We want a desktop soldering robot for the catalogue: small electronics shops, repair labs and college workshops who solder connectors and wires by hand and can't keep a steady hand on it all day. Think 300 a year. It gets a bench space 700 wide, 700 deep and 950 high, moving parts included, and must stay under 90 kg. Operators teach it on its own screen, and a camera finds the board, so nobody has to load jigs perfectly.

Travel is 350 x 350 x 100 mm at 600 mm/s on each axis. The iron turns through 330 degrees at 180 degrees/s, and its lean can be set from 8 to 15 degrees without teaching every point again. Customers' jigs bolt to M4 holes on a 20 mm grid. Jig and work weigh up to 10 kg and stand up to 75 mm tall; the head should carry 3 kg of tooling. The tip runs at 400 °C and must never press a pad with more than 10 N. It feeds 1 mm solder wire at up to 40 mm/s, notices when wire runs out or jams, and cleans its own tip. Expect flux smoke and solder drips. Power is 230 V single phase, rated 900 W. Shops have air at 5 bar on 6 mm tube and fume extractors with a 38 mm hose. The emergency stop must kill motion and heat even if one switching device sticks, and the head mustn't drop. The screen stays alive.

We cut and fold sheet, machine, weld, print prototypes and assemble in house. Outside we have the usual people for castings, mouldings, extrusions, springs, gears, circuit boards, plating, painting and catalogue motion parts.

# The design

**What has to move, and how hard**

Three loads size the machine: 10 kg on the table, 3 kg on the head, and a tip that may touch a pad with only 10 N. I allow 2 kg for the table and its saddle, and 10 kg for the head with camera and feeder. These are estimates until parts are weighed. Y then moves 12 kg, X moves 13 kg, and Z lifts about 5 kg.

**Split the axes between table and bridge**

The table carries the work front to back, and the head crosses it on a fixed bridge. Stacking both axes under the table would fit in 700 mm, but the lower axis would also carry the upper one, about 19 kg in all. At 63 N that gives 3.3 m/s², against 4.8 for the slower axis of the split.

A beam on one column would open up one side. The beam is an open channel, though, and the head hangs about 120 mm in front of it, a twist of 13 x 9.81 x 0.12 = 15 N m with tooling. Held at one end, it turns by 15,000 x 516 / (26,000 x 75,000) = 4 mrad, or 1.7 mm at a lowered tip 426 mm below. Held at both ends it turns a quarter of that. I use two posts.

The posts are 40 x 120 aluminium profile on an 8 mm steel base plate; the mass limit leaves room for steel. Each post end is milled square and takes three M8 screws, because a sawn end would let the post lean. Two pins in the posts meet vees in the beam's brackets and set it level.

**One belt axis, used twice**

X and Y share a channel section 120 wide, with two size 15 rails 70 apart. A 20 mm lead screw would need 1,800 rpm for 600 mm/s. A 20-tooth, 3 mm pitch pulley moves 60 mm a turn and needs 600 rpm, where a stepper keeps more torque. The 1.2 N m motor gives 1.2 / 0.00955 = 126 N at standstill; I count on 63 N at speed.

The worst table load, 100 N at a corner, puts 100 x 125 / 70 x 98 / 46 = 380 N on one guide block, against a rating of 4.61 kN. At full speed the loaded table carries 0.5 x 12 x 0.6² = 2.2 J, which two rubber bumpers at each end have to absorb; a full-speed hit is to be tested.

Solder drips, so the Y drive can't lie open. A fixed cover strip runs over it, and a U-shaped yoke reaches round the strip to the table with 1 mm each side. Gutters beside the channel catch what gets past.

**A short head that mustn't drop**

Z uses a 12 x 20 ball screw. Holding 5 kg takes 49 x 0.02 / 2π = 0.16 N m, and the motor's power-off brake holds 0.5. At 1,800 rpm I estimate 0.37 N m available against 0.26 needed, so this motor runs closed loop.

An in-line motor would end at 536 + 291 + 24 + 100 = 951 mm above the bench, which uses up the whole height limit before any canopy. The motor therefore stands beside the screw, shaft up, and drives it by a 1:1 belt.

The iron turns on a 12 mm steel quill in two bearings 138 mm apart, in a housing that travels with the slide. A disc spring preloads them with about 140 N, well above the pull of 3 kg. A 0.42 N m motor through 3:1 gives 1.26 N m at standstill, 0.63 rated. Turning 3 kg at 50 mm radius up to speed in 0.1 s takes 0.24.

**Lean the iron without losing the point**

A plain pivot would swing the tip away at every new angle. The iron rides instead on an arc of 189 mm radius whose centre is the tip. Its slots allow about 7 to 17 degrees on either side.

Behind the iron a small guide gives 7 mm of cushion. The spring's rate is 79,000 x 0.5⁴ / (8 x 5³ x 8) = 0.62 N/mm. Fitted 3 mm short, it pushes with 1.9 N, and with 6.2 N at full stroke. With the weight of the iron and needle, the pad sees just under 9 N.

**Wire, smoke and a dirty tip**

A hardened 42-tooth wheel bites the wire against a V-groove roller. At 260 degrees/s and about 10.7 mm radius it feeds 49 mm/s. One microswitch senses run-out; another stands beside the outlet, where jammed wire buckles against it.

The hood's spigot fits the 38 mm hose. Its rim hangs 25 mm above the table, and its carrier slides up 60 mm for tall work. The cleaner's brass wool and air nozzle stand at the left end of the X travel, so cleaning needs no extra axis.

**Seeing the board, and the screen**

Camera and dome light ride on the head, 197.5 mm in front of the tip. They come off as one unit, located by a round hole and a slot on two dowels, so their height and focus settings survive service; the dowels have a little play, so the camera is calibrated again after each refit. The touch monitor hangs under the canopy; beside the frame its 289 mm would break the width limit.

**Making 300 a year**

Shell, canopy, ducts and rear cover are 1.5 mm steel, laser-cut, folded and powder coated. Beams and posts are sawn from profile and milled where they seat. Small blocks are sawn bar, drilled in jigs; the Z carriage, thrust block and iron holder, whose bores carry fits, are milled 6061. The quill is turned, with both bearing seats in one chucking.

The hood is the exception. It is moulded in flame-retardant glass-filled nylon, in a tool that parts at the mouth, so its walls taper. Motors, guides, screw, iron, camera, monitor and supplies are bought.

**Power, stop and cables**

Motors get 350 W at 48 V, controls 150 W at 24 V, and the induction iron up to 260 W. The stop button's two contacts feed a safety relay. At once it closes the Z brake and tells the motion card to brake every axis; 0.3 s later it drops two contactors in series, which cut the 48 V and the heater's mains. The computer's supply is separate.

Head leads climb behind the left post and follow the head in a drag chain behind the beam. Monitor and light leads use the right post. Plugs on the motion card differ by pin-out, so a swapped lead can't put 24 V on a signal pin.

**Putting it together**

Feet and electrics go on the base plate first, then the Y axis, posts, beam and finished head. Feeder, covers, canopy and monitor follow. The front shell is plugged in and slid on, then yoke, strip and table close it. Iron, hood and camera come last. The price is service: reaching the electrics means taking off the table, strip and yoke again.

**Check against the brief**

The changes asked for below aren't in the model that follows yet, and they hold up its release.

- Space: met without the guard, which must stay within 700 x 700 x 950 even with its door open. 594 deep and about 856 high with screw heads. The frame is 600 wide, but the spool spindle reaches past it at the right end of travel, making about 627.
- Mass: 75 kg specified; my group estimates add up nearer 80. Both are under 90, with about 10 left for the guard; to be weighed.
- Travel: met, 350 x 350 x 100 between software limits. At table level the leftmost 35 to 55 mm of X belongs to the cleaner, depending on which way the iron points.
- Speed with full loads: to be tested, since stepper torque at speed is an estimate.
- Rotation: 330 degrees met, with stops at 169 either way; 180 degrees/s with tooling to be tested. Beyond about 68 degrees the iron's lead may brush the camera plate or hood carrier; wear to be tested. That lead feeds the heater, so a support must keep it clear of both; its place is to be found by trial.
- Lean: the range is met, about 7 to 17 degrees against 8 to 15. The track's 0.04 mm of play over its 24 mm width can shift the tip by 0.04 x 189 / 24 = 0.3 mm, so keeping the taught points isn't shown; the shift has to be measured, and the play reduced if the tip misses pads.
- Table load and M4 grid: met, with 380 N on a block rated 4.61 kN and holes 20 mm apart. Head load: 3 kg pulls with 29 N, and the preload of 140 N covers it; to be tested at speed.
- Work height: 75 mm passes under the raised hood with 10 mm to spare and under the tip with 15. With the hood raised, the iron's elbow comes close to its rim when turned to the rear at full depth; to be tested.
- Pad force: just under 9 N by calculation in a slow touch, while the cushion has travel; a fast touch and drag from lead and tube to be tested. "Never" is missed: a point taught more than 7 mm too deep meets the hard stop, and nothing senses it. A sensor on the cushion must stop Z before the travel ends; the approach speed this allows has to be worked out.
- Wire speed: met, 49 mm/s. Run-out and jam sensing: to be tested with wire.
- Tip at 400 °C and cleaning: to be tested; the jointed air hose must first be set towards the tip.
- Air and extractor connections: met, with 6 mm fittings and a 38 mm spigot. Smoke capture and protection from drips: to be tested.
- Finding the board by camera and teaching on the screen: to be tested with the software.
- Power: with the generator at its full 400 W the outputs would add up to 900 W, and with losses the mains draw would pass that if all ran flat out. The temperature panel's output limit therefore caps the generator at 260 W, and the iron heats more slowly. At an efficiency of 85%, an estimate, the draw is then (350 + 150 + 260) / 0.85 = 894 W, but at 84% it would be 905. So 900 W isn't shown yet: the draw at full output has to be measured, and the generator's cap lowered if it is too high.
- Stop: power to motors and heater is cut even with one stuck contactor, and the brake holds Z. The screen stays on, fed from the 24 V supply. X and Y have no brake, and with the power cut at once they would coast, at worst to their bumpers. The safety relay therefore drops the contactors 0.3 s late, and the drivers brake both axes meanwhile. That takes 0.6 / 4.8 = 0.125 s, or 0.25 s at half the torque I count on. The heat goes off 0.3 s late too, and an axis whose driver fails still coasts. If the motion card or its stop signal fails, an axis even drives on for those 0.3 s, up to 0.6 x 0.3 = 0.18 m, and then coasts; stopping distance to be tested, and whether X and Y need brakes of their own settled from it before release. "Mustn't drop" is missed: the brake acts through the Z belt, so a broken belt would let the slide fall. The brake must move to the screw itself, where its room has to be worked out, and a switch on the belt must close it if the belt breaks while Z runs; how far the slide falls first is to be tested.
- Tooling for the hood and the extrusion die for the channel: not costed.

Other points stay open. The beam's twist moves the tip by up to about 0.4 mm, most at the middle of X; it should repeat, so calibration can remove it. X and Y run open loop and won't notice lost steps, so the controller must check both against their home sensors between boards. Camera and tip share only about 152 mm of Y, so the rear 25 mm of the table never comes under the lens axis; either the lens must be shown to see that strip from the side, or the buyer asked whether board marks can stay out of it. The front, the sides and the back below the beam are open, and a hand can meet a 400 °C tip at 600 mm/s. A guard must close them all, yet leave the screen, buttons and emergency stop in reach and let the fume hose out. Its door switch must be in the stop circuit, though each loading then cuts the heat and makes the axes home again; our own risk assessment must decide on a lock and on teaching with the door open.

design.py (build123d, millimetres) builds the pieces and their assembly, and ends with product, the parts list, where each made piece names the folder of its shop programs. Its other words: bodies: what moves as one, the first standing still; joins: how the copies of a body hold; joints: a tree, each at 0 in the pose drawn; stops: copies that meet at the end of a range; loops: pins that close a linkage; couples: gears, screws, belts and cables; springs: their two ends; cables: drawn only; order: each copy with the way it comes from, and how far; show: about six seconds of the product at work; carries: the load of its use; yearly: how many are made in a year; spec: the ratings, loads, sizes and flows of such a product; drives: what moves each axis; tools: tool points with their payload; unit: two parts of one bought reducer or screw; tolerances: datums, sizes and fits that matter, by piece. Part 1 of 5:

FILE: design.py
"""Desktop vision soldering robot: table Y, carriage X, slide Z, iron R and wire feed."""

import math
from contextlib import contextmanager

from build123d import *


# Base and frame
HALF_W, FRONT, REAR, HEIGHT = 300, -297, 297, 854
SKIN, SEAM = 1.5, 0.5  # covers' sheet, and the gap at their corners
INNER = HALF_W - SKIN
FOOT_H, FOOT_D = 20, 44
FEET = [(-250, -215), (250, -215), (-245, 215), (245, 215)]
PLATE_T = 8
FLOOR = FOOT_H + PLATE_T
DECK, CORNER_Y = 132, -238
BASE_FACET, BASE_SLOPE = 100, (38, 27)  # half the middle facet; the slope's depth and height
CANOPY_Z, CANOPY_FACET, CANOPY_SLOPE = 790, 120, (20, 26)
POST_W, POST_D, POST_FRONT, SLOT_PITCH, SLOT_W, SLOT_LIP = 40, 120, 130, 40, 8.2, 4.3
POST_X, POST_Y, POST_REAR = INNER - POST_W / 2, POST_FRONT + POST_D / 2, POST_FRONT + POST_D
CLEAR = INNER - POST_W  # half the width between the posts
ARM_W, ARM_H, ARM_FRONT, LIGHT_Y, LIGHT_HALF = 30, 20, -200, -60, 225
ROOF = HEIGHT - SKIN
POST_TOP = ROOF - ARM_H
WING_X, WING = 222, 34  # the rear panel's wings lead the cables to the ducts
DUCT_TOP, DUCT_BLOCK, DUCT_SCREWS, COVER_SCREWS = 567, (20, 15), (112, 329, 556), (640, 774)
STRIPS = {"Outer slot cover": (29, 789), "Inner slot cover": (133, 560), "Front slot cover": (184, 585), "Top slot cover": (688, 830)}
POST_CORNER = 5  # the dowels in a post's foot stand so far from its faces

# Belt axis, alike for X and Y: x along it from the motor, z up from the channel's back
CHANNEL_HALF, CHANNEL_H, CHANNEL_FLOOR, CHANNEL_WALL, LEDGE_IN, LEDGE_H, SEAT_H = 60, 38, 8, 5, 27, 15, 14
CHANNEL_START, Y_CHANNEL_END, BEAM_GAP = -29, 466, 0.5
X_CHANNEL_END, X_MOTOR = CHANNEL_START + 2 * (CLEAR - BEAM_GAP), BEAM_GAP - CLEAR - CHANNEL_START
GUIDES = {  # miniature guides: rail width, height, hole pitch, counterbore; block top, underside, width, length, holes along, across
    15: (15, 10, 40, 4.5, 16, 4, 32, 42, 20, 25),
    12: (12, 8, 25, 4.5, 13, 3, 27, 35, 15, 20),
    9: (9, 6.5, 20, 3.5, 10, 2, 20, 29, 10, 15),
}
RAIL_L, RAIL_MID, RAIL_SIDE, BLOCK_SPREAD, STROKE = 440, 212, 35, 23, 352  # the controller's limits lie 1 inside each stop
SADDLE_Z, SADDLE = SEAT_H + GUIDES[15][4], (90, 104, 14)
SADDLE_TOP = SADDLE_Z + SADDLE[2]
HTD, GT2 = (3, 0.38, 0.8, 1.1), (2, 0.25, 0.4, 0.7)  # belts: pitch, land under the pitch line, back over it, tooth height
PULLEY_TEETH, BELT_CENTRES, BELT_W, BELT_Z, PULLEY_Z = 20, 450, 15, 19, 2.2
BELT_R = PULLEY_TEETH * HTD[0] / (2 * math.pi)
CLAMP_X, CLAMP_Y, CLAMP_H, CLAMP_SLIT, CLAMP_TOOTH, CLAMP_PITCH = (-19, 20), (3.5, 18.5), 19, 3, 1.7, 13
CLAMP_MID, CLAMP_LAND, JAW_T, BELT_SQUEEZE = sum(CLAMP_X) / 2, BELT_R - HTD[1], 1.5, 0.1
CLAMP_RISE, CLAMP_GROOVE = 4, 16  # the clamp's bridge stands so deep in a groove under the saddle, and the groove's width
JAW_Y = BELT_R + HTD[2] - BELT_SQUEEZE
YOKE_L, YOKE_T, YOKE_SCREWS, YOKE_DOWELS = 64, 8, (21, 12), 30
STOP_BLOCK, BUMPER, HOME_AT, SENSOR_SLOT = (10, 25), (10, 25, 8), (45, 19), 6.7
OVERRUN = 5  # the saddle's free way beyond each end of its stroke, in which the bumpers give
Y_MOTOR, Y_CHANNEL_Z, STANDS, STAND, MOUNT_SIDE = -225, 90, (22, 417), (40, 20), 48
BEAM_Y, BEAM_Z, BRACKET = 184, 628, (60, 6, 24)  # bracket: leg, wall, width
BEAM_PIN_Y, BEAM_NOTCH = POST_Y + SLOT_PITCH / 2, 5  # the pin in each post, and the depth of the vee that lands on it
BEAM_COVER, BEAM_COVER_Z = (572, 100, 2), 636
CHAIN_Y, CHAIN_PITCH, CHAIN_BEND, CHAIN_H, CHAIN_W, ANCHOR_Z, CHAIN_SHEET = 228, 25, 36, 20, 38, 645, 2
CHAIN_RUNS, CHAIN_SEAT, CHAIN_SCREWS = (3, 7), (-28, 8), (-16, -4)  # straight links below and above; the brackets' span and screws

# Table
TABLE_Y, TABLE, TABLE_TOP, GRID = -188, (180, 150, 10), 212, 20
STRIP_HALF, STRIP_FRONT, STRIP_TOP, STRIP_SKIRT, OPENING = 74, -249, 153.5, 10.5, 70
STRIP_BLOCK, STRIP_POST, STRIP_POST_H = STRIP_FRONT + 5.5, (52, POST_REAR - 21), STRIP_TOP - SKIN - DECK
STRIP_RIB, GUTTER_L, GUTTER_W, GUTTER_LIP, GUTTER_Z = (80, 460, 8), 468, 20, 14, 12
EAR_X, EAR_T, EAR_TOP, RISER_FLANGE, RISER_WAIST, RISER_SCREW = 80, 10, 163, 7, 18, 26
RISER_H = TABLE_TOP - TABLE[2] - EAR_TOP
FIXTURE_AT, FIXTURE = (-70, 22), (25, 50, 40, 6)  # width, foot, height, wall

# Head: from the quill's axis and the head's underside
HEAD_X, QUILL_Y, HEAD_Z = -111, 60, 536
HEAD_HALF, HEAD_FRONT, HEAD_REAR, HEAD_H, HEAD_FACE, HEAD_BEVEL, HEAD_SKIN = 54, -44, 66, 295, 34, 14, 1.2
HEAD_IN, BACK_T, BACK_H, HEAD_FLOOR = HEAD_HALF - HEAD_SKIN, 8, HEAD_H - HEAD_SKIN, 8
BACK_Y = HEAD_REAR - BACK_T
HEAD_SCREWS, X_LEGS = (12, 134, 235), (-49, 65)
PILLAR, CABLE_HOLE, SHELF_HOLE = (30, 8, 146), (18, 242), (44, -12)
Z_RAIL_L, Z_RAIL_MID, Z_RAIL_X, Z_BUFFER_X, Z_MID, Z_SPREAD, Z_RANGE = 174, 105, 36, 26.5, 155, 18.5, (-101, 1)
Z_PLATE, Z_SCREWS_X, Z_DOWELS_X, GROOVE, BUFFER_D, BUFFER_H = (102, 74, 8), (-12, 3, 18), (-36, 10.5), 1, 10, 10
Z_FACE = BACK_Y + GROOVE - GUIDES[12][4] - Z_PLATE[2]
CARRIAGE_Z, CARRIAGE_H, SHELF_Z, SHELF_T, THRUST_Z, THRUST_H, MOTOR_PLATE_T = 126, 16, 170, 6, 252, 16, 3
SCREW_AT, Z_MOTOR_AT, R_MOTOR_AT, LEAD, R_TEETH = (-32, 16), (-14.5, -20), (30, 15), 20, 60
BELT_SET, SHELF_SET = 1.5, (-3, 1)  # the travel of the Z motor and of the R motor's shelf in their slots
Z_STACK, Z_BRAKE, Z_ENCODER = 60, 26, 14  # lengths of the Z motor
NEMA = {23: (56.4, 47.14, 38.1, 1.6, 8, 21), 17: (42.3, 31, 22, 2, 5, 24)}  # side, bolt square, pilot, its height, shaft, its length
BEARINGS = {"688": (8, 10.6, 13.4, 16, 5), "6901": (12, 15.8, 20.2, 24, 6)}  # bore, inner ring, outer ring's bore, outside, width
SEATS = {size: round(sizes[3] - 0.01, 2) for size, sizes in BEARINGS.items()}  # N7
QUILL_D, QUILL_END, NUT_D, NUT_L, LEAD_IN = 12, -26, 24, 30, 0.5
HOUSING_D, HOUSING_BORE, HOUSING_NOSE, HOUSING_FLANGE, R_STOP = 28, 20, 2, (42, 4), 15.8
DISC, DISC_FREE, DISC_FITTED, QUILL_PULLEY_H = (16, 8.2, 0.4), 0.9, 0.6, 15.5  # the disc spring: outside, bore, thickness; its heights
HOUSING_TOP = CARRIAGE_Z + CARRIAGE_H + HOUSING_FLANGE[1]
QUILL_PULLEY_Z = HOUSING_TOP + DISC_FITTED
QUILL_TOP, R_BELT_Z = QUILL_PULLEY_Z + QUILL_PULLEY_H, QUILL_PULLEY_Z + 11

# Iron: from the tip
TIP_DROP, IRON_TILT, NEEDLE_TILT, CUSHION = 234, 17, -31, 7
ARC_R, ARC_W, ARC_HALF, ARC_Y, ARC_T = 189, 18, 21, 24, 8
ARC_LIP, ARC_PLAY = 2, 0.04  # the iron plate's curved lips embrace the arc
ARC_TICKS, TICK = range(-20, 21, 2), (0.5, 3, 0.25)  # degrees; a tick's width, length and depth
HANGER_W, HANGER_H, HANGER_NOSE, HANGER_SLIT = 22, 18, -17, 1.2
IRON_D, IRON_W, IRON_PLATE_Y, IRON_RAIL, HOLDER_Z, TONGUE_Z, LUG_Z, SPRING_Y = 10, 24, 18, (106, 146), (99, 160), (147, 153), (166, 174), 13
SPRING = {"wire": 0.5, "outer": 5.5, "active_coils": 8, "free_length": 18, "fitted_length": 15, "ends": "closed"}
BAR_Z, BAR_H, ROD_AT, ROD_D, ROD_Z, NEEDLE_D, NEEDLE_GRIP, NEEDLE_PIVOT = 82, 10, (-24, 9), 5, (42, 96), 5, 62, 8

# Feeder: from the wheel's axis on the plate's face
FEEDER_AT, FEEDER_T, FEEDER_X, FEEDER_Z, FEEDER_STEP = (108, -10, 67), 8, (-46, 27), (-68, 57), (7, -35)
MOUNT_Y, MOUNT_H, MOUNT_T = (-26, 66), 223, 8
SPINDLE_AT, SPINDLE_D, SPINDLE_L, COLLAR, NOZZLE_L = (15, 212), 12, 104, (20, 10), 20
WIRE_X, WIRE_Y, WHEEL_MODULE, WHEEL_TEETH, WHEEL_BLADE = 11.2, -10, 0.5, 42, 0.8
PRESSURE_X, GUIDE_ROLLERS, SWITCH_HOLE, JAM_AT, COVER_HOLE = 16.7, [(-1, 28), (-1, 52)], (-20, 40), (16.3, -24.5), (-32, 36)
PRESSURE_SCREW_Y, KEY_HOLE_D = FEEDER_T - 3, 4
INLET_X, INLET_TOP, INLET_FRONT, EYE_X, EYE_L, ANVIL_X, RUN_OUT_AT = (-14, 8), 68, -13, 3, 8, 3.7, (-6.5, 40)
OUTLET_TOP, WIRE_BORE, FUNNEL_D, SIGHT_HOLE = -10, 1.6, 4.4, (1.5, 9)

# Camera and dome: from the head's datum
CAMERA_BASE, RIB, RIB_X = (60, 199, 4), (10, 45, 77), 20
DOWEL_HOLE_Z, DOWEL_SLOT_Z, DOWEL_SLOT_W, DOWEL_SLOT_BAND, DOWEL_SLOT_TRAVEL = 44, 14, 4.04, 0.02, 2  # for two ISO 2338 pins, 4 m6
LONG_PLATE, LONG_Z, LONG_HOLES_X, LONG_SINK = (73, 264, 6), -215, 31, 2
LONG_Y = HEAD_FRONT - CAMERA_BASE[2] - RIB[1] - LONG_PLATE[2]
CHEEK_L, CHEEK_H, CHEEK_X, CHEEK_T, CAMERA_Z, CAMERA_W, CAMERA_PLATE = 113, 40, 21, 8, 6, 29, (50, 5)
CAMERA_Y = LONG_Y - CHEEK_L + CAMERA_W / 2
DOME_R, DOME_RIM, DOME_RIM_H, FORK_R, FORK_T = 79, 88, 12, (80, 93), 12
HOOD_KNEE, HOOD_FOOT, HOOD_TILT, HOOD_D, HOOD_L, HOOD_DROP, HOOD_HALF, HOOD_SHEET = (108, -76), -194, 36, 104, 32, 54, 41, 3
HOOD_REACH, HOOD_WALL, HOOD_CLAMP, HOOD_LAP, HOOD_LIFT = 140, 2, (27, -112), 12, 60

# Monitor, controls and cleaner
MONITOR_AT, MONITOR_TILT, MONITOR, SCREEN, MONITOR_BACK, HANGER_DROP = (118, -245, 792), 6, (289, 218, 8), (247, 186), 46, 172
STAY_X, STAY_SPACER, STAY_TOP, HANGER_HOLE = 279, 15, (-70, 820), (80, 10)
MONITOR_SWING, HINGE_L, HINGE_LEAF, HINGE_OFFSET, HINGE_SCREW, PIVOT_L = (-2, 8), 240, 25, 3.2, 16, 6.4
BUTTONS_X, ROCKER_AT, PANEL_AT, STOP_AT = (-250, 150, 200, 250), (-262, 67), (-173, 63), (250, 68)
CLEANER_X, CLEANER_W, CLEANER_Y, CLEANER_H = -201, 52, (-28, 167), 28
BOX_AT, BOX, SLEEVE_L, AIR_AT, AIR_AF, AIR_H, AIR_PORT = (11, 92), (54, 110, 68), 7.5, (-211, -8), 22, 20, 13.2
HOSE = [(0, 0, 0), (0, 1, 16), (-9, 9, 31), (-29, 14, 38), (-50, 8, 36), (-65, -10, 32), (-68, -32, 31), (-55, -48, 33), (-34, -54, 36), (-11, -54, 42), (13, -52, 51), (36, -50, 56)]

# Electrics on the base plate
MOTOR_SUPPLY_AT, LOGIC_SUPPLY_AT, DRIVER_X, DRIVERS_Y = (0, -90), (-218, -22), 198, (-20, 22, 64, 106, 148)
BOARDS = {"Computer": ((-200, 168), (102, 146)), "Motion card": ((-218, 44), (150, 90)), "Induction generator": ((-220, -115), (140, 130))}
GROMMETS = {"Small grommet": (5, 7, 8), "Grommet": (11, 13, 3), "Large grommet": (24, 26, 8)}  # bore, seat, length
INSERT_HOLES = {name: seat for name, (_, seat, _) in GROMMETS.items()} | {"Clinch nut M3": 4.2, "Clinch nut M4": 5.4}
TIES, TIE_T = {"Loom tie": (31, 18.2, 10.8), "Lead tie": (16, 6.4, 6.8)}, 1.2  # each loop's width, height and distance from its seat; the strap
STANDOFF_H, BOARD_T, BOARD_EDGE = 10, 1.6, 5
SSR_AT, RELAYS_AT, SAFETY_AT, VALVE_AT, TERMINALS_AT = (250, -85), [(180, -63), (180, -110)], (250, -152), (150, -205), (185, 195)
EARTH_AT, EARTH_BAR_AT, FUSES_AT, SOCKET_AT, CLIP_AT = (150, 228), (190, 215), [(-84, 40), (278, 64)], (-235, -200), (-75, 92)
MAINS_DUCT_X, MAINS_DUCT_Y, BARE_D = 90, (-18, 192), 14
D_SUB, D_SUB_SCREWS = [(-19.5, 4, 2), (-18, -4, 2), (18, -4, 2), (19.5, 4, 2)], 47.04  # IEC 60807, shell size B
WIRE_DUCT_X, WIRE_DUCT_Y, FANS_X, FAN_Z, INLET_AT, PANEL_EARTH, PORTS_AT, REGULATOR_AT, AIR_HOLE = 124, (-148, 192), (-105, 105), 80, (180, 95), (190, 58), (-185, 100), (-22, 75), (30, 75)

UP, DOWN, LEFT, RIGHT, FORE, AFT = (0, 0, 1), (0, 0, -1), (-1, 0, 0), (1, 0, 0), (0, -1, 0), (0, 1, 0)
CUT = Mode.SUBTRACT
PITCH = {2: 0.4, 3: 0.5, 4: 0.7, 5: 0.8, 6: 1, 8: 1.25, 10: 1.5}
TAP_DRILL = {2: 1.6, 3: 2.5, 4: 3.3, 5: 4.2, 6: 5, 8: 6.8, 10: 8.5}
CLEARANCE = {2: 2.4, 3: 3.4, 4: 4.5, 5: 5.5, 6: 6.6, 8: 9}
CAP_HEAD = {2: (3.8, 1.5), 3: (5.5, 2.5), 4: (7, 3), 5: (8.5, 4), 6: (10, 5), 8: (13, 6)}  # head, key
STANDARD = {"Cap": "ISO4762", "Button": "ISO7380", "Sunk": "ISO10642", "Set": "ISO4026"}
ALUMINIUM, PROFILE, SHEET, STEEL, STAINLESS, TURNING = "aluminium 6061-T6", "aluminium 6063-T6", "steel DC01", "mild steel S235", "stainless steel 304", "stainless steel 303"
WHITE, BLUE, SILVER, BRUSHED, DULL, BLACK = "#f0f0f4 paint", "#1f9ad6 anodised aluminium", "aluminium", "stainless steel", "#9c998e stainless steel", "black plastic"


# ---------------------------------------------------------------- Layout: where each copy and screw sits, in the order of assembly

# Set screws, and all screws of the table, the head and the drives, go in with medium threadlocker
PLACES, HOLES, PIECES, SCREWS, BODIES, JOINS, STEPS = {}, {}, {}, {}, {"frame": []}, [], [[]]
DOWELS, SLIP_HOLES, BARE_PATCHES = {}, [], {}


def at(point, way=UP, across=None):
    """A place whose z axis points along way, and whose x axis along across."""
    return Plane(point, x_dir=across, z_dir=way).location


def grid(xs, ys, zs):
    xs, ys, zs = ([v] if isinstance(v, (int, float)) else v for v in (xs, ys, zs))
    return [(x, y, z) for x in xs for y in ys for z in zs]


def pair(half, middle=0):
    return (middle - half, middle + half)


def row(count, pitch, middle=0):
    return [middle + (k - (count - 1) / 2) * pitch for k in range(count)]


def polar(radius, degrees):
    return (radius * math.cos(math.radians(degrees)), radius * math.sin(math.radians(degrees)))


class Site:
    """The datum of a sub-assembly, on one of the moving bodies."""

    def __init__(self, place, body):
        self.place, self.body = place, body

    def sub(self, place=Pos(), body=None):
        return Site(self.place * place, body or self.body)

    def point(self, *local):
        return [round(v, 3) for v in (self.place * Pos(*local)).position]

    def way(self, local):
        return [round(v, 6) for v in (self.place * Pos(*local)).position - self.place.position]

    def copy(self, name, place=Pos(), body=None):
        PLACES.setdefault(name, []).append(self.place * (place if isinstance(place, Location) else Pos(*place)))
        BODIES.setdefault(body or self.body, []).append(copy := f"{name}-{len(PLACES[name])}")
        return copy

    def step(self, copies, way=UP, travel=60, **words):
        STEPS[-1].append({"put": copies, **(words or ({"from": self.way(way), "travel": travel} if STEPS[-1] else {}))})
        return copies

    def put(self, name, places=Pos(), way=UP, travel=60, **words):
        return self.step([self.copy(name, p) for p in (places if isinstance(places, list) else [places])], way, travel, **words)

    def unit(self, parts, place=Pos(), way=UP, travel=60):
        """The parts of one bought unit: {name: its body, if another}."""
        return self.step([self.copy(name, place, body) for name, body in parts.items()], way, travel)

    @contextmanager
    def aside(self, name, way=UP, travel=100, **words):
        """What is put inside is built on the bench, and then comes in as one."""
        STEPS.append([])
        yield
        steps = STEPS.pop()
        first = not STEPS[-1]
        STEPS[-1] += [{"group": name, "steps": steps}, {"put": ["@" + name], **({} if first else words or {"from": self.way(way), "travel": travel})}]

    def nearest(self, name, place):
        """The piece's nearest copy, and the place in that copy's own axes."""
        place = self.place * place
        k = min(range(len(PLACES[name])), key=lambda k: (PLACES[name][k].position - place.position).length)
        return f"{name}-{k + 1}", Plane(PLACES[name][k].inverse() * place)

    def hole(self, name, mouth, kind, d, depth, sink=0):
        """Enters a hole in the hole table of the piece."""
        _, own = self.nearest(name, mouth)
        entry = (tuple(round(v, 3) + 0 for v in own.origin), tuple(round(v, 6) + 0 for v in own.z_dir), kind, d, round(depth, 2), sink)
        if entry not in HOLES.setdefault(name, []):
            HOLES[name].append(entry)

    def tap(self, name, d, points, way, depth):
        for p in points:
            self.hole(name, at(p, way), "tapped", d, depth)

    def dowel(self, size, points, way, tight, depth, slip=None, driven_from=None):
        """Pins that stand out toward way from the face on which points lie: pressed so deep into one piece, and a slip fit in the other."""
        d, length = DOWELS[f"Dowel {size}"] = tuple(map(int, size.split("x")))
        pins = self.put(f"Dowel {size}", [at(p, way) * Pos(0, 0, -depth) for p in points], driven_from or way, length + 2)
        for pin, p in zip(pins, points):
            self.hole(tight, at(p, way), "reamed", round(d - 0.02, 2), depth)
            JOINS.append([pin, self.nearest(tight, Pos(*p))[0], "press"])
            if slip:
                SLIP_HOLES.append((self, slip, at(p, -Vector(way)), "reamed", round(d + 0.02, 2), length - depth))

    def fasten(self, screw, points, way, through, into=None, sink=0, gap=0, **words):
        """Screws that come from way. points lie on the outer face; through: {piece: thickness}; sink: the counterbore; gap: what else the shank passes."""
        head, size = screw.split(" M")
        d, length = map(int, size.split("x"))
        SCREWS[name := f"{head} screw M{size}"] = (head, d, length)
        for p in points:
            depth = 0
            for piece, thick in through.items():
                if piece in PLACES:
                    self.hole(piece, at(p, way) * Pos(0, 0, -depth), "sunk" if head == "Sunk" and not depth else "clear", d, thick, 0 if depth else sink)
                depth += thick
            if into:
                self.hole(into, at(p, way) * Pos(0, 0, -depth - gap), "set" if head == "Set" else "tapped", d, length + sink - depth - gap)
        return self.put(name, [at(p, way) * Pos(0, 0, -sink) for p in points], way, length + sink + 2, **words)


def facet(x, z, sloped=False):
    """A place on the base's left or right front facet, or in the middle of the slope above it; z points outward."""
    along = Vector(HALF_W - BASE_FACET, math.copysign(CORNER_Y - FRONT, x), 0).normalized()
    out = along.cross(Vector(UP))
    depth, rise = BASE_SLOPE
    y = FRONT + (abs(x) - BASE_FACET) * (CORNER_Y - FRONT) / (HALF_W - BASE_FACET)
    if sloped:
        return at((x, y + depth / 2 / along.X, DECK - rise / 2), out * rise + Vector(0, 0, depth), along)
    return at((x, y, z), out, along)


def bolt_square(size, z, centre=(0, 0)):
    return grid(pair(NEMA[size][1] / 2, centre[0]), pair(NEMA[size][1] / 2, centre[1]), z)


POLES = dict(zip(("48 V", "coil", "mirror", "neutral", "live"), row(5, 9.5)))
FUSE_WAYS, EARTH_WAYS, SOCKET_WAYS = row(9, 8.5), row(8, 8.5), row(9, 7)
CARD_PLUGS = dict(zip(
    ["Y step", "X step", "Z step", "R step", "Feed step", "Heater", "Serial", "Reset", "X home", "Y home", "Z home", "R home", "Run-out", "Jam", "Start", "Stop",
     "Dome", "Valve", "Brake", "Z torque", "Safety relay", "Supply", "Tip ready", "Drives ready"],
    [(x, y) for y in (37, -37) for x in row(8, 16)] + [(-62, y) for y in row(6, 9.5)] + [(62, y) for y in pair(10)]))


def board_holes(name):
    return grid(*(pair(side / 2 - BOARD_EDGE) for side in BOARDS[name][1]), 0)


def guide(site, size, length, blocks, body, seat, screw):
    """A rail along the site's x with its blocks, screwed to the seat."""
    _, height, pitch, sink = GUIDES[size][:4]
    site.put(f"Rail {size}")
    site.fasten(screw, grid(row((length - 10) // pitch + 1, pitch), 0, height), UP, {f"Rail {size}": height}, seat, sink)
    return site.sub(body=body).put(f"Guide block {size}", grid(blocks, 0, 0), RIGHT, length)


def block_screws(size, centres, z):
    return [p for x, y, _ in centres for p in grid(pair(GUIDES[size][8] / 2, x), pair(GUIDES[size][9] / 2, y), z)]


def home_sensor(site, seat):
    site.put("Home sensor", travel=20)
    site.fasten("Cap M3x8", grid(pair(9.5), 0, 3.5), UP, {"Home sensor": 3.5}, seat)


def small_pulley(site, z):
    site.put("Small pulley", (0, 0, z), UP, 30)
    site.fasten("Set M3x4", [(6.5, 0, z + 3.5)], RIGHT, {}, "Small pulley", 0.5)


def insert(site, name, piece, points, way, thick):
    """Grommets or self-clinching nuts, each in its hole."""
    for p in points:
        site.hole(piece, at(p, way), "plain", INSERT_HOLES[name], thick)
    JOINS.extend([copy, f"{piece}-1", "press"] for copy in site.put(name, [at(p, way) for p in points], way, 10))


def earth_point(site, piece, tapped=False):
    """One tag for one wire, with a screw of its own. Toothed washers bite the piece, on a patch that is masked before coating."""
    BARE_PATCHES[piece] = site.nearest(piece, Pos())[1]
    site.put("Toothed washer")
    site.put("Earth tag", (0, 0, 0.5))
    if tapped:
        site.fasten("Button M4x8", [(0, 0, 1.3)], UP, {"Earth tag": 0.8, "washer": 0.5}, piece)
    else:
        site.fasten("Button M4x10", [(0, 0, 1.3)], UP, {"Earth tag": 0.8, "washer": 0.5, piece: SKIN})
        site.put("Toothed washer", at((0, 0, -SKIN), DOWN), DOWN, 15)
        site.put("Lock nut M4", at((0, 0, -SKIN - 0.5), DOWN), DOWN, 15)


def chain_end(link, seat):
    insert(link, "Clinch nut M3", seat, grid(CHAIN_PITCH / 2, pair(9), -CHAIN_SHEET - CHAIN_H / 2), DOWN, CHAIN_SHEET)
    link.put("Chain end")
    link.fasten("Sunk M3x6", grid(CHAIN_PITCH / 2, pair(9), 2 - CHAIN_H / 2), UP, {"Chain end": 2})


def belt_axis(site, axis, channel, yoke, body, position):
    """Rails, motor, belt and saddle in their channel; gives the saddle's site."""
    saddle, rotor = site.sub(Pos(position, 0, SADDLE_Z), body), site.sub(body=f"{axis} rotor")
    site.put(channel)
    with site.aside(f"{axis} motor", DOWN, 40):
        site.step([site.copy("Axis motor", Rot(0, 0, -90)), rotor.copy("Axis motor shaft")])
        rotor.put("Drive pulley", (0, 0, PULLEY_Z))
        rotor.fasten("Set M4x4", [(8, 0, PULLEY_Z + 4)], RIGHT, {}, "Drive pulley", 0.5)
    site.fasten("Cap M4x12", bolt_square(23, -5), DOWN, {"flange": 5}, channel)
    site.unit({"Idler hub": None, "Idler wheel": f"{axis} idler"}, Pos(BELT_CENTRES, 0, CHANNEL_FLOOR))
    site.fasten("Cap M5x40", [(BELT_CENTRES, 0, CHANNEL_FLOOR + 21)], UP, {})
    site.put("Washer M5", at((BELT_CENTRES, 0, 0), DOWN), DOWN, 15)
    site.put("Lock nut M5", at((BELT_CENTRES, 0, -1), DOWN), DOWN, 15)
    site.put("Axis belt", (0, 0, BELT_Z), in_place="wound")  # each belt is endless, laid slack over its pulleys and then tensioned
    # The clamp is tightened on the belt in the open channel, through the hole in its wall, before the rails go in
    saddle.put("Belt clamp")
    saddle.put("Belt jaw", (CLAMP_MID, JAW_Y, BELT_Z - SADDLE_Z), RIGHT)
    saddle.fasten("Set M3x6", grid(row(3, CLAMP_PITCH, CLAMP_MID), CLAMP_Y[1], BELT_Z - SADDLE_Z), AFT, {}, "Belt clamp", CLAMP_Y[1] - JAW_Y - JAW_T - 6)
    for y in pair(RAIL_SIDE):
        guide(site.sub(Pos(RAIL_MID, y, SEAT_H)), 15, RAIL_L, pair(BLOCK_SPREAD, position - RAIL_MID), body, channel, "Cap M3x12")
    # The saddle itself meets two bumpers at each end
    reach, side = (STROKE + SADDLE[0]) / 2, CHANNEL_HALF - CHANNEL_WALL - STOP_BLOCK[1] / 2
    ends = pair(reach + BUMPER[0] + STOP_BLOCK[0] / 2, RAIL_MID)
    stops = site.put("Stop block", [at(p, UP, (p[1], 0, 0)) for p in grid(ends, pair(side), LEDGE_H)])
    for way in (FORE, AFT):
        site.fasten("Button M4x12", grid(ends, way[1] * CHANNEL_HALF, pair(6, (LEDGE_H + CHANNEL_H) / 2)), way, {channel: CHANNEL_WALL}, "Stop block")
    bumpers = site.put("Bumper", grid(pair(reach + BUMPER[0] / 2, RAIL_MID), pair(side), CHANNEL_H - BUMPER[2]))
    JOINS.extend([*glued, "glue"] for glued in zip(bumpers, stops))
    home_sensor(site.sub(at((HOME_AT[0], -CHANNEL_HALF, HOME_AT[1]), FORE, RIGHT)), channel)
    with saddle.aside(f"{axis} saddle"):
        saddle.put("Saddle")
        saddle.dowel("4x10", grid(0, pair(YOKE_DOWELS), SADDLE[2]), UP, "Saddle", 6, yoke)
    saddle.fasten("Cap M3x14", grid(row(2, CLAMP_PITCH, CLAMP_MID), CLAMP_Y[1] - 3.2, SADDLE[2]), UP, {"Saddle": SADDLE[2] - CLAMP_RISE}, "Belt clamp", 3.5)
    saddle.fasten("Cap M3x10", block_screws(15, grid(pair(BLOCK_SPREAD), pair(RAIL_SIDE), 0), SADDLE[2]), UP, {"Saddle": SADDLE[2]}, "Guide block 15", 7.5)
    saddle.put("Axis flag", (0, 0, SADDLE[2]))
    saddle.fasten("Button M3x6", grid(-40.5, (-40, -30), SADDLE[2] + 1), UP, {"Axis flag": 1}, "Saddle")
    return saddle.sub(Pos(0, 0, SADDLE[2]))


def chain_headings(rolled=0):
    """The direction of each link of the drag chain, once so many links have rolled from its upper run to its lower."""
    return [0] * (CHAIN_RUNS[0] + rolled) + list(range(CHAIN_BEND // 2, 180, CHAIN_BEND)) + [180] * (CHAIN_RUNS[1] - rolled)


def chain_links():
    headings = chain_headings()
    pin = (HEAD_X + (CHAIN_RUNS[1] - CHAIN_RUNS[0] - 0.5) * CHAIN_PITCH, CHAIN_Y, ANCHOR_Z + CHAIN_H / 2)
    for heading, body in zip(headings, ["frame", *[f"chain {k}" for k in range(1, len(headings) - 1)], "carriage"]):
        yield (link := Site(Pos(*pin) * Rot(0, -heading, 0), body))
        pin = link.point(CHAIN_PITCH, 0, 0)


frame = Site(Pos(), "frame")
links = list(chain_links())
floor = frame.sub(Pos(0, 0, FLOOR))
y_axis = frame.sub(at((0, Y_MOTOR, Y_CHANNEL_Z), UP, AFT))
x_axis = frame.sub(at((X_MOTOR, BEAM_Y, BEAM_Z), FORE, RIGHT))
Y_POSITION, X_POSITION = TABLE_Y - Y_MOTOR, HEAD_X - X_MOTOR
table = Site(Pos(0, TABLE_Y, 0), "table")
head = Site(Pos(HEAD_X, QUILL_Y, HEAD_Z), "carriage")
slide, quill = head.sub(body="slide"), head.sub(body="quill")
z_screw = head.sub(Pos(*SCREW_AT, 0), "z screw")
z_motor = head.sub(Pos(*Z_MOTOR_AT, THRUST_Z + THRUST_H))
r_motor = slide.sub(at((*R_MOTOR_AT, SHELF_Z + SHELF_T), DOWN, RIGHT))
tool = quill.sub(Pos(0, 0, -TIP_DROP))
tilted = tool.sub(Rot(0, IRON_TILT, 0))
iron = tilted.sub(body="iron")
needle = tool.sub(Pos(-1.5, 0, 0) * Rot(0, NEEDLE_TILT, 0), "iron")
PIVOT = (iron.place.inverse() * needle.place * Pos(NEEDLE_PIVOT, 0, NEEDLE_GRIP)).position
feeder = head.sub(Pos(*FEEDER_AT))
hood = head.sub(Pos(0, HOOD_KNEE[0], HOOD_FOOT) * Rot(HOOD_TILT, 0, 0) * at((0, 0, -HOOD_DROP), FORE, RIGHT))
monitor = frame.sub(Pos(*MONITOR_AT) * Rot(MONITOR_TILT, 0, 0), "monitor")
cleaner = frame.sub(Pos(CLEANER_X, 0, DECK))
air = frame.sub(Pos(*AIR_AT, DECK + CLEANER_H))
wall = frame.sub(Pos(0, POST_REAR + SKIN, 0))

# Base plate
frame.put("Base plate", (0, 0, FOOT_H))
for x, y in FEET:
    frame.unit({"Foot": None, "Foot pad": None}, Pos(x, y, FOOT_H), DOWN, 15)
frame.tap("Base plate", 8, [(x, y, FOOT_H) for x, y in FEET], DOWN, PLATE_T)
frame.dowel("5x12", grid(pair(CLEAR + POST_CORNER), pair(POST_D / 2 - POST_CORNER, POST_Y), FLOOR), UP, "Base plate", 7, "Post")

# Electrics
for name, spot, screws in (("Motor supply", MOTOR_SUPPLY_AT, grid(pair(75), pair(25), -PLATE_T)), ("Logic supply", LOGIC_SUPPLY_AT, grid(pair(58), 0, -PLATE_T))):
    floor.put(name, (*spot, 0))
    floor.sub(Pos(*spot)).fasten("Cap M4x12", screws, DOWN, {"Base plate": PLATE_T}, name)
for name, sites, half, along in (("Stepper driver", [(DRIVER_X, y) for y in DRIVERS_Y if y != DRIVERS_Y[2]], 56, RIGHT), ("Z driver", [(DRIVER_X, DRIVERS_Y[2])], 56, RIGHT),
                                 ("Solid-state relay", [SSR_AT], 24, RIGHT), ("Stop relay", RELAYS_AT, 30, RIGHT), ("Safety relay", [SAFETY_AT], 38, RIGHT), ("Air valve", [VALVE_AT], 22, RIGHT),
                                 ("Mains terminals", [TERMINALS_AT], 33, RIGHT), ("Earth bar", [EARTH_BAR_AT], 40, RIGHT), ("Fuse block", FUSES_AT, 44, AFT), ("Shell socket", [SOCKET_AT], 37, RIGHT)):
    floor.put(name, places := [at((*spot, 0), UP, along) for spot in sites])
    floor.fasten("Cap M4x10", [(place * Pos(x, 0, 3)).position for place in places for x in pair(half)], UP, {name: 3}, "Base plate")
floor.put("Mains duct", (MAINS_DUCT_X, 0, 0))
floor.fasten("Button M4x8", grid(MAINS_DUCT_X, (0, 174), 1.5), UP, {"Mains duct": 1.5}, "Base plate")
floor.put("Wire duct", grid(pair(WIRE_DUCT_X), 0, 0))
floor.fasten("Button M4x8", grid(pair(WIRE_DUCT_X), (-130, 22, 174), 1.5), UP, {"Wire duct": 1.5}, "Base plate")
earth_point(floor.sub(Pos(*EARTH_AT)), "Base plate", tapped=True)
for name, (spot, _) in BOARDS.items():
    board = floor.sub(Pos(*spot))
    board.put("Standoff", board_holes(name))
    board.tap("Base plate", 3, board_holes(name), UP, 6)
    board.put(name, (0, 0, STANDOFF_H))
    board.sub(Pos(0, 0, STANDOFF_H + BOARD_T)).fasten("Button M3x6", board_holes(name), UP, {})

# Y axis and rear panel
y_axis.dowel("5x12", stands := grid(STANDS, pair(MOUNT_SIDE), FLOOR - Y_CHANNEL_Z), UP, "Base plate", 7, "Channel stand")
y_axis.put("Channel stand", stands)
y_axis.dowel("5x12", grid(STANDS, MOUNT_SIDE, 0), UP, "Channel stand", 7, "Y channel")
with y_axis.aside("y axis"):
    y_saddle = belt_axis(y_axis, "y", "Y channel", "Table yoke", "table", Y_POSITION)
    for way in (LEFT, RIGHT):
        gutter = frame.sub(at((way[0] * CHANNEL_HALF, Y_MOTOR + RAIL_MID, Y_CHANNEL_Z), UP, way))
        gutter.put("Gutter", way=RIGHT)
        gutter.fasten("Button M3x8", grid(SKIN, row(5, 80), CHANNEL_FLOOR / 2), RIGHT, {"Gutter": SKIN}, "Y channel")
y_axis.fasten("Cap M6x80", grid([x for s in STANDS for x in pair(11, s)], pair(MOUNT_SIDE), FOOT_H - Y_CHANNEL_Z), DOWN, {"Base plate": PLATE_T, "Channel stand": Y_CHANNEL_Z - FLOOR}, "Y channel")
DECK_SCREWS = grid((-200, -90, 90, 200), POST_REAR - 9, DECK)
with wall.aside("rear panel", AFT):
    wall.put("Rear panel")
    insert(frame.sub(Pos(0, 0, -2 * SKIN)), "Clinch nut M3", "Rear panel", DECK_SCREWS, DOWN, SKIN)
    insert(wall, "Grommet", "Rear panel", grid(AIR_HOLE[0], 0, AIR_HOLE[1]), AFT, SKIN)
    wall.put("Fan", [at((x, -SKIN, FAN_Z), FORE, RIGHT) for x in FANS_X], FORE)
    wall.fasten("Button M4x10", [p for x in FANS_X for p in grid(pair(25, x), 0, pair(25, FAN_Z))], AFT, {"Rear panel": SKIN}, "Fan")
    for name, (x, z) in (("Mains inlet", INLET_AT), ("Data ports", PORTS_AT)):
        insert(wall, "Clinch nut M3", "Rear panel", grid(pair(29, x), -SKIN, z), FORE, SKIN)
        wall.put(name, (x, 0, z), AFT)
        wall.fasten("Button M3x8", grid(pair(29, x), 3, z), AFT, {name: 3})
    earth_point(panel_earth := wall.sub(at((PANEL_EARTH[0], -SKIN, PANEL_EARTH[1]), FORE, LEFT)), "Rear panel")
    wall.put("Filter regulator", (REGULATOR_AT[0], 0, REGULATOR_AT[1]), AFT)
    wall.fasten("Button M4x8", grid(pair(12, REGULATOR_AT[0]), -SKIN, REGULATOR_AT[1]), FORE, {"Rear panel": SKIN}, "Filter regulator")
wall.fasten("Button M4x8", grid(row(4, 130), 0, FOOT_H + PLATE_T / 2), AFT, {"Rear panel": SKIN}, "Base plate")

# Posts and X beam
CORES = grid(pair(POST_X), row(3, SLOT_PITCH, POST_Y), 0)
frame.put("Post", [at(p, UP, (-p[0], 0, 0)) for p in grid(pair(POST_X), POST_Y, FLOOR)], UP, 130)
frame.sub(Pos(0, 0, FOOT_H)).fasten("Cap M8x25", CORES, DOWN, {"Base plate": PLATE_T}, "Post")
for way in (LEFT, RIGHT):
    frame.put("Slot nut M6", [at(p, way, UP) for p in grid(-way[0] * (CLEAR + SLOT_LIP), POST_Y + SLOT_PITCH, pair(MOUNT_SIDE, BEAM_Z))], UP, 300)
    frame.dowel("5x12", [(-way[0] * CLEAR, BEAM_PIN_Y, BEAM_Z - CHANNEL_HALF + BEAM_NOTCH - 5 / math.sqrt(2))], way, "Post", 6)  # the beam lands on these, level and square
with frame.aside("x axis", UP, 320):
    x_saddle = belt_axis(x_axis, "x", "X channel", "Head yoke", "carriage", X_POSITION)
    for side in (-1, 1):
        frame.put("Beam bracket", [at(p, (0, 0, -side), (-side, 0, 0)) for p in grid(side * CLEAR, BEAM_Y, pair(MOUNT_SIDE, BEAM_Z))], AFT)
        frame.fasten("Cap M6x16", grid(pair(11, side * (CLEAR - 37)), BEAM_Y + BRACKET[1], pair(MOUNT_SIDE, BEAM_Z)), AFT, {"Beam bracket": BRACKET[1]}, "X channel")
    anchor = frame.sub(Pos(links[0].point(CHAIN_PITCH / 2, 0, 0)[0], BEAM_Y, 0))
    anchor.put("Chain anchor", (0, 0, ANCHOR_Z), AFT)
    anchor.fasten("Button M4x8", grid(CHAIN_SCREWS, CHAIN_SHEET, BEAM_Z), AFT, {"Chain anchor": CHAIN_SHEET}, "X channel")
    chain_end(links[0], "Chain anchor")
for way in (LEFT, RIGHT):
    frame.fasten("Cap M6x16", grid(-way[0] * (CLEAR - BRACKET[1]), POST_Y + SLOT_PITCH, pair(MOUNT_SIDE, BEAM_Z)), way, {"Beam bracket": BRACKET[1]})

# Head: Z slide and R quill
CARRIAGE_SCREWS, SHELF_SCREWS = grid(Z_SCREWS_X, Z_FACE + Z_PLATE[2], CARRIAGE_Z + CARRIAGE_H / 2), grid(pair(7, -1), Z_FACE + Z_PLATE[2], SHELF_Z + SHELF_T / 2)
CHAIN_TOP = links[-1].point(0, 0, -CHAIN_H / 2 - CHAIN_SHEET)[2] - HEAD_Z

with head.aside("head", FORE, 150):
    head.put("Head back", (0, BACK_Y, 0))
    insert(head, "Large grommet", "Head back", grid(CABLE_HOLE[0], HEAD_REAR, CABLE_HOLE[1]), AFT, BACK_T)
    for x in pair(Z_RAIL_X):
        guide(head.sub(at((x, BACK_Y + GROOVE, Z_RAIL_MID), FORE, UP)), 12, Z_RAIL_L, pair(Z_SPREAD, Z_MID - Z_RAIL_MID), "slide", "Head back", "Cap M3x10")
    buffers = grid(pair(Z_BUFFER_X), BACK_Y, pair((Z_RAIL_L + BUFFER_D) / 2, Z_RAIL_MID))
    head.put("Buffer", [at(p, FORE) for p in buffers], FORE)
    head.tap("Head back", 5, buffers, FORE, 6)
    home_sensor(head.sub(at((-5, BACK_Y, 218), FORE, LEFT)), "Head back")
    with slide.aside("z plate", path=[[0, 0, -15], [0, -60, 0]]):
        slide.put("Z plate", (0, Z_FACE, Z_MID))
        slide.dowel("4x10", grid(Z_DOWELS_X, Z_FACE, CARRIAGE_Z + CARRIAGE_H / 2), FORE, "Z plate", 6, "Z carriage")
        slide.put("Z flag", (-5, Z_FACE, Z_MID + Z_PLATE[1] / 2))
        slide.fasten("Button M3x6", grid(pair(5, -5), Z_FACE + Z_PLATE[2] / 2, Z_MID + Z_PLATE[1] / 2 + 1), UP, {"Z flag": 1}, "Z plate")
    slide.sub(at((0, Z_FACE, Z_MID), FORE, UP)).fasten("Cap M3x6", block_screws(12, grid(pair(Z_SPREAD), pair(Z_RAIL_X), 0), 0), UP, {"Z plate": Z_PLATE[2]}, "Guide block 12", 5)
    with slide.aside("quill unit", FORE):
        slide.put("Z carriage", (0, 0, CARRIAGE_Z))
        # The quill's bearings stand 138 apart in a housing that travels with it, and a disc spring loads them against each other
        slide.put("Quill housing", travel=150)
        slide.fasten("Button M3x10", [(*polar(17.5, a), HOUSING_TOP) for a in (90, 210, 330)], UP, {"Quill housing": HOUSING_FLANGE[1]}, "Z carriage")
        slide.dowel("3x10", [(-R_STOP, 0, HOUSING_TOP)], UP, "Quill housing", HOUSING_FLANGE[1])  # the pin in the pulley meets it 169 degrees either way
        for z, way in ((HOUSING_TOP - BEARINGS["6901"][4], UP), (HOUSING_NOSE, DOWN)):
            outer, inner = slide.unit({"Quill bearing outer": None, "Quill bearing inner": "quill"}, Pos(0, 0, z), way)
            JOINS.append([outer, "Quill housing-1", "press"])
        JOINS.append([inner, *quill.put("Quill", way=DOWN, travel=170), "press"])  # the upper inner ring slides under the spring
        quill.put("Disc spring", (0, 0, HOUSING_TOP))
        with quill.aside("quill pulley"):
            quill.put("Quill pulley", (0, 0, QUILL_PULLEY_Z))
            quill.dowel("3x10", [(R_STOP, 0, QUILL_PULLEY_Z + 7)], DOWN, "Quill pulley", 5)
        quill.put("R flag", Pos(0, 0, QUILL_TOP) * Rot(0, 0, -45))
        quill.fasten("Button M4x10", [(0, 0, QUILL_TOP + SKIN)], UP, {"R flag": SKIN}, "Quill")
        quill.fasten("Set M3x4", [(0, -7.5, QUILL_PULLEY_Z + 3.5)], FORE, {}, "Quill pulley")
        slide.unit({"Ball nut": None, "Ball screw": "z screw"}, Pos(*SCREW_AT, 0), DOWN, 180)
        slide.sub(Pos(*SCREW_AT, CARRIAGE_Z - 10)).fasten("Cap M4x16", [(*polar(16, a), 0) for a in (45, 135, 225, 315)], DOWN, {"Ball nut": 10}, "Z carriage")
    slide.fasten("Cap M4x16", CARRIAGE_SCREWS, AFT, {"Z plate": Z_PLATE[2]}, "Z carriage")
    with slide.aside("r motor", RIGHT):
        slide.put("R motor shelf", (0, 0, SHELF_Z))
        insert(slide, "Small grommet", "R motor shelf", [(*SHELF_HOLE, SHELF_Z + SHELF_T)], UP, SHELF_T)
        r_motor.unit({"Small motor": None, "Small motor shaft": "r rotor"}, way=DOWN)
        r_motor.fasten("Cap M3x10", bolt_square(17, SHELF_T), UP, {"R motor shelf": SHELF_T}, "Small motor")
        small_pulley(r_motor.sub(body="r rotor"), SHELF_Z + SHELF_T - R_BELT_Z - 11)
        home_sensor(slide.sub(Rot(0, 0, -45) * at((41, 0, SHELF_Z), DOWN, FORE)), "R motor shelf")
    # The belt goes on slack; the shelf then slides in its groove to tension it, and is locked from behind, through the head's back
    slide.put("R belt", at((0, 0, R_BELT_Z), UP, (*R_MOTOR_AT, 0)), in_place="wound")
    slide.fasten("Cap M3x14", SHELF_SCREWS, AFT, {"slot": Z_PLATE[2] - GROOVE}, "R motor shelf")
    head.put("Thrust block", (*SCREW_AT, THRUST_Z))
    head.dowel("5x12", grid(pair(13, SCREW_AT[0]), BACK_Y, THRUST_Z + THRUST_H / 2), FORE, "Head back", 7, "Thrust block", AFT)
    head.fasten("Cap M4x16", grid(pair(5, SCREW_AT[0]), HEAD_REAR, THRUST_Z + THRUST_H / 2), AFT, {"Head back": BACK_T}, "Thrust block")
    for k in (2, 1):
        outer, inner = head.unit({"Screw bearing outer": None, "Screw bearing inner": "z screw"}, Pos(*SCREW_AT, THRUST_Z + THRUST_H - k * BEARINGS["688"][4]))
        JOINS += [[outer, "Thrust block-1", "press"], [inner, "Ball screw-1", "press"]]
    z_screw.put("Bearing lock nut", (0, 0, THRUST_Z + THRUST_H))
    with z_motor.aside("z motor"):
        z_motor.put("Z motor plate")
        z_motor.unit({"Z motor": None, "Z motor shaft": "z rotor"}, way=DOWN)
        z_motor.fasten("Button M3x6", bolt_square(17, MOTOR_PLATE_T), UP, {"slot": MOTOR_PLATE_T}, "Z motor")
        small_pulley(z_motor.sub(body="z rotor"), 7)
    head.fasten("Cap M3x10", grid(pair(13, SCREW_AT[0]), (SCREW_AT[1] + 2, SCREW_AT[1] + 22), THRUST_Z + THRUST_H + MOTOR_PLATE_T), UP, {"Z motor plate": MOTOR_PLATE_T}, "Thrust block")
    small_pulley(z_screw, THRUST_Z + THRUST_H + 7)
    z_motor.put("Z belt", at((0, 0, 18), UP, Vector(SCREW_AT) - Vector(Z_MOTOR_AT)), in_place="wound")
    with head.aside("head floor", DOWN, 200):
        head.put("Head floor")
        head.put("Head pillar", (0, HEAD_FRONT + HEAD_SKIN, HEAD_FLOOR))
        head.fasten("Cap M4x16", grid(pair(8), HEAD_FRONT + HEAD_SKIN + PILLAR[1] / 2, 0), DOWN, {"Head floor": HEAD_FLOOR}, "Head pillar")
    head.fasten("Cap M3x12", grid(row(3, 24), HEAD_REAR, HEAD_FLOOR / 2 + 0.5), AFT, {"Head back": BACK_T}, "Head floor", 3.5)
    head.dowel("4x10", grid(0, HEAD_REAR, [BEAM_Z - HEAD_Z + leg for leg in X_LEGS]), AFT, "Head back", 6, "Head yoke")
    x_saddle.put("Head yoke", way=DOWN)
    x_saddle.fasten("Cap M4x16", grid(pair(25), X_LEGS, 0), DOWN, {"Head yoke": BEAM_Y - SADDLE_TOP - QUILL_Y - HEAD_REAR}, "Head back", 5)
    head.put("Chain bracket", (0, HEAD_REAR, CHAIN_TOP), AFT)
    head.fasten("Button M4x8", grid(CHAIN_SCREWS, HEAD_REAR + CHAIN_SHEET, CHAIN_TOP - 15), AFT, {"Chain bracket": CHAIN_SHEET}, "Head back")
    chain_end(links[-1], "Chain bracket")
x_saddle.fasten("Cap M4x12", grid(*map(pair, YOKE_SCREWS), YOKE_T), UP, {"Head yoke": YOKE_T}, "Saddle", 4.5)
for link in links[1:-1]:
    link.put("Chain link", in_place="opened")  # its cheeks snap over the pins of the next link
BEAM_SCREWS = grid(pair(POST_X), 0, pair(40, BEAM_COVER_Z))
frame.put("Slot nut M4", [Pos(0, POST_FRONT + SLOT_LIP, 0) * at(p, FORE, UP) for p in BEAM_SCREWS], UP, 300)
frame.put("Beam cover", (0, POST_FRONT, BEAM_COVER_Z), LEFT, 600)
frame.sub(Pos(0, POST_FRONT - BEAM_COVER[2], 0)).fasten("Button M4x12", BEAM_SCREWS, FORE, {"Beam cover": BEAM_COVER[2]})
head.put("Head lid", (0, 0, BACK_H))
head.fasten("Button M3x6", grid(row(3, 40), BACK_Y + BACK_T / 2, HEAD_H), UP, {"Head lid": HEAD_SKIN}, "Head back")
head.put("Head cover", way=FORE, travel=130)
head.fasten("Button M4x8", grid(-HEAD_HALF, BACK_Y + BACK_T / 2, HEAD_SCREWS), LEFT, {"Head cover": HEAD_SKIN}, "Head back")
head.fasten("Button M4x8", grid(HEAD_HALF, BACK_Y + BACK_T / 2, HEAD_SCREWS[2]), RIGHT, {"Head cover": HEAD_SKIN}, "Head back")

# Wire feeder
feed_motor = feeder.sub(at((0, FEEDER_T, 0), FORE, UP))
with feeder.aside("feeder", RIGHT):
    feeder.put("Feeder plate")
    insert(feeder, "Small grommet", "Feeder plate", grid(SWITCH_HOLE[0], FEEDER_T, SWITCH_HOLE[1]), AFT, FEEDER_T)
    feeder.put("Roller slide", (PRESSURE_X, FEEDER_T - 5, 0), AFT)
    feed_motor.unit({"Small motor": None, "Small motor shaft": "feed wheel"}, way=DOWN)
    feed_motor.fasten("Cap M3x8", bolt_square(17, FEEDER_T), UP, {"Feeder plate": FEEDER_T}, "Small motor", 3.5)
    wheel = feed_motor.sub(Pos(0, 0, FEEDER_T + 1), "feed wheel")
    wheel.put("Feed wheel")
    wheel.fasten("Set M3x6", [(9.75, 0, 4)], RIGHT, {}, "Feed wheel", 1.75)
    feeder.put("Run-out switch", (RUN_OUT_AT[0], -5.8, RUN_OUT_AT[1]), FORE)
    feeder.put("Inlet guide", way=FORE)
    feeder.fasten("Cap M2x16", grid(pair(3.25, RUN_OUT_AT[0]), INLET_FRONT, RUN_OUT_AT[1]), FORE, {"Inlet guide": -INLET_FRONT - 5.8, "switch": 5.8}, "Feeder plate", 2)
    for k, (x, z) in enumerate(GUIDE_ROLLERS):
        feeder.unit({"Roller hub": None, "Roller": f"guide roller {k + 1}"}, at((x, WIRE_Y, z), FORE), FORE)
        feeder.fasten("Button M3x20", [(x, WIRE_Y - 2.5, z)], FORE, {"roller": 5, "Inlet guide": 7.5}, "Feeder plate")
    feeder.put("Spacer sleeve", at((PRESSURE_X, 0, 0), FORE), FORE)
    feeder.step([feeder.copy(n, at((PRESSURE_X, WIRE_Y, 0), FORE), b) for n, b in (("Roller hub", None), ("Roller", "pressure roller"))], RIGHT)
    feeder.fasten("Button M3x20", [(PRESSURE_X, WIRE_Y - 2.5, 0)], FORE, {"roller, spacer and slot": 15.5}, "Roller slide")
    feeder.fasten("Set M3x6", [(FEEDER_X[1], PRESSURE_SCREW_Y, 0)], RIGHT, {}, "Feeder plate", FEEDER_X[1] - PRESSURE_X - 9.5)
    feeder.put("Jam switch", Pos(JAM_AT[0], -5.8, JAM_AT[1]) * Rot(0, -90, 0), FORE)
    feeder.fasten("Cap M2x10", grid(JAM_AT[0], -5.8, pair(3.25, JAM_AT[1])), FORE, {"switch": 5.8}, "Feeder plate")
    feeder.put("Outlet guide", way=FORE)
    feeder.fasten("Cap M3x16", grid(23, -15, (-16, -29)), FORE, {"Outlet guide": 15}, "Feeder plate", 5)
    feeder.put("Outlet nozzle", at((WIRE_X, WIRE_Y, FEEDER_STEP[1]), DOWN, FORE), DOWN)
    feeder.tap("Outlet guide", 5, [(WIRE_X, WIRE_Y, FEEDER_STEP[1])], DOWN, 7)
    feeder.put("Tube fitting", at(TUBE_START := (WIRE_X, WIRE_Y, FEEDER_STEP[1] - NOZZLE_L), DOWN), DOWN)
    feeder.tap("Outlet nozzle", 5, [TUBE_START], DOWN, 4)
    feeder.put("Feeder cover", way=AFT)
    feeder.fasten("Button M3x6", grid(FEEDER_X[1] + 1, FEEDER_T / 2, (-9, 45)), RIGHT, {"Feeder cover": 1}, "Feeder plate")
    insert(feeder, "Grommet", "Feeder cover", [(*COVER_HOLE, FEEDER_Z[1])], UP, 1)
    head.put("Feeder mount", (HEAD_HALF, 0, 0), LEFT)
    feeder.fasten("Sunk M4x16", grid(FEEDER_X[0] - MOUNT_T, FEEDER_T / 2, row(3, 45)), LEFT, {"Feeder mount": MOUNT_T}, "Feeder plate")
    head.put("Spool spindle", at((HEAD_HALF + MOUNT_T, *SPINDLE_AT), RIGHT), RIGHT)
    head.fasten("Sunk M5x16", [(HEAD_HALF, *SPINDLE_AT)], LEFT, {"Feeder mount": MOUNT_T}, "Spool spindle")
    collar = head.sub(at((HEAD_HALF + MOUNT_T + SPINDLE_L - COLLAR[1] - 2, *SPINDLE_AT), RIGHT, FORE))
    with collar.aside("spool collar"):
        JOINS.append([*collar.put("Spool collar"), *collar.put("Drag washer", way=DOWN), "glue"])
    collar.fasten("Set M4x4", [(COLLAR[0] / 2, 0, COLLAR[1] / 2)], RIGHT, {}, "Spool collar")
head.fasten("Button M4x16", grid(HEAD_HALF + MOUNT_T, BACK_Y + BACK_T / 2, (*HEAD_SCREWS[:2], 210)), RIGHT, {"Feeder mount": MOUNT_T, "Head cover": HEAD_SKIN}, "Head back")
head.fasten("Button M4x16", [(HEAD_HALF + MOUNT_T, -19, HEAD_FLOOR / 2)], RIGHT, {"Feeder mount": MOUNT_T, "Head cover": HEAD_SKIN}, "Head floor")

# Rear covers, canopy and monitor
BLOCKS = grid(pair(POST_X), 0, DUCT_SCREWS + COVER_SCREWS)
frame.put("Slot nut M6", [Pos(0, POST_REAR - SLOT_LIP, 0) * at(p, AFT, UP) for p in BLOCKS], UP, 750)
frame.sub(Pos(0, POST_REAR, 0)).put("Duct block", BLOCKS, AFT)
blocks = frame.sub(Pos(0, POST_REAR + DUCT_BLOCK[1], 0))
TIED = {"Loom tie": grid(-POST_X, 0, (*DUCT_SCREWS[1:], COVER_SCREWS[0])), "Lead tie": grid(POST_X, 0, (DUCT_SCREWS[1], COVER_SCREWS[1]))}
for name, points in TIED.items():
    blocks.put(name, [at(p, AFT, DOWN) for p in points], AFT)
    blocks.sub(Pos(0, TIE_T, 0)).fasten("Cap M6x25", points, AFT, {name: TIE_T, "Duct block": DUCT_BLOCK[1]})
blocks.fasten("Cap M6x25", [p for p in BLOCKS if not any(p in points for points in TIED.values())], AFT, {"Duct block": DUCT_BLOCK[1]})
frame.put("Rear cover", (0, REAR, DUCT_TOP), AFT)
for name, way, other in (("Left duct", LEFT, RIGHT), ("Right duct", RIGHT, LEFT)):
    frame.put(name, (way[0] * POST_X, REAR, 0), AFT)
    frame.fasten("Button M4x8", grid(way[0] * HALF_W, POST_REAR + 9, DUCT_SCREWS), way, {name: SKIN}, "Duct block")
    frame.fasten("Button M4x8", grid(way[0] * (CLEAR - SKIN), POST_REAR + 9, DUCT_SCREWS[1:]), other, {name: SKIN}, "Duct block")
    frame.fasten("Button M4x8", grid(way[0] * HALF_W, POST_REAR + 9, COVER_SCREWS), way, {"Rear cover": SKIN}, "Duct block")
    for strip, x, out in (("Outer slot cover", INNER, way), ("Inner slot cover", CLEAR, other), ("Front slot cover", POST_X, FORE), ("Top slot cover", POST_X, FORE)):
        spots = grid(way[0] * x, POST_FRONT if out == FORE else row(3, SLOT_PITCH, POST_Y), STRIPS[strip][0])
        JOINS += [[copy, f"Post-{1 + (way == RIGHT)}", "snap"] for copy in frame.put(strip, [at(p, UP, out) for p in spots], out, 12)]
frame.put("Canopy arm", grid(pair(POST_X), 0, POST_TOP))
frame.sub(Pos(0, 0, ROOF)).fasten("Cap M8x25", CORES, UP, {"Canopy arm": ARM_H}, "Post", 12)
ARM_TIES = grid(POST_X - ARM_W / 2, (-130, 50), ROOF - ARM_H / 2)
frame.put("Lead tie", [at(p, LEFT, AFT) for p in ARM_TIES], LEFT)
frame.sub(Pos(-TIE_T, 0, 0)).fasten("Button M6x10", ARM_TIES, LEFT, {"Lead tie": TIE_T}, "Canopy arm")
LUG_X = STAY_X + PIVOT_L / 2 + 5
frame.put("Stay lug", (LUG_X, STAY_TOP[0], POST_TOP), DOWN, 30)
frame.fasten("Cap M4x16", grid(LUG_X, pair(10, STAY_TOP[0]), ROOF), UP, {"Canopy arm": ARM_H}, "Stay lug", 12)
HINGE_Y = MONITOR_BACK + SKIN + HINGE_OFFSET
HANGER_TOP = (ROOF - HINGE_OFFSET - monitor.point(0, HINGE_Y, 0)[2]) / math.cos(math.radians(MONITOR_TILT))
hinge, leaf = frame.sub(Pos(*monitor.point(0, HINGE_Y, HANGER_TOP))), monitor.sub(at((0, HINGE_Y, HANGER_TOP), FORE, LEFT))
HINGE_SCREWS = grid(row(4, 60, 15), HINGE_SCREW, HINGE_OFFSET + SKIN)
STAY_FOOT = (STAY_X - MONITOR_AT[0] - PIVOT_L / 2 - STAY_SPACER, 24, -114)
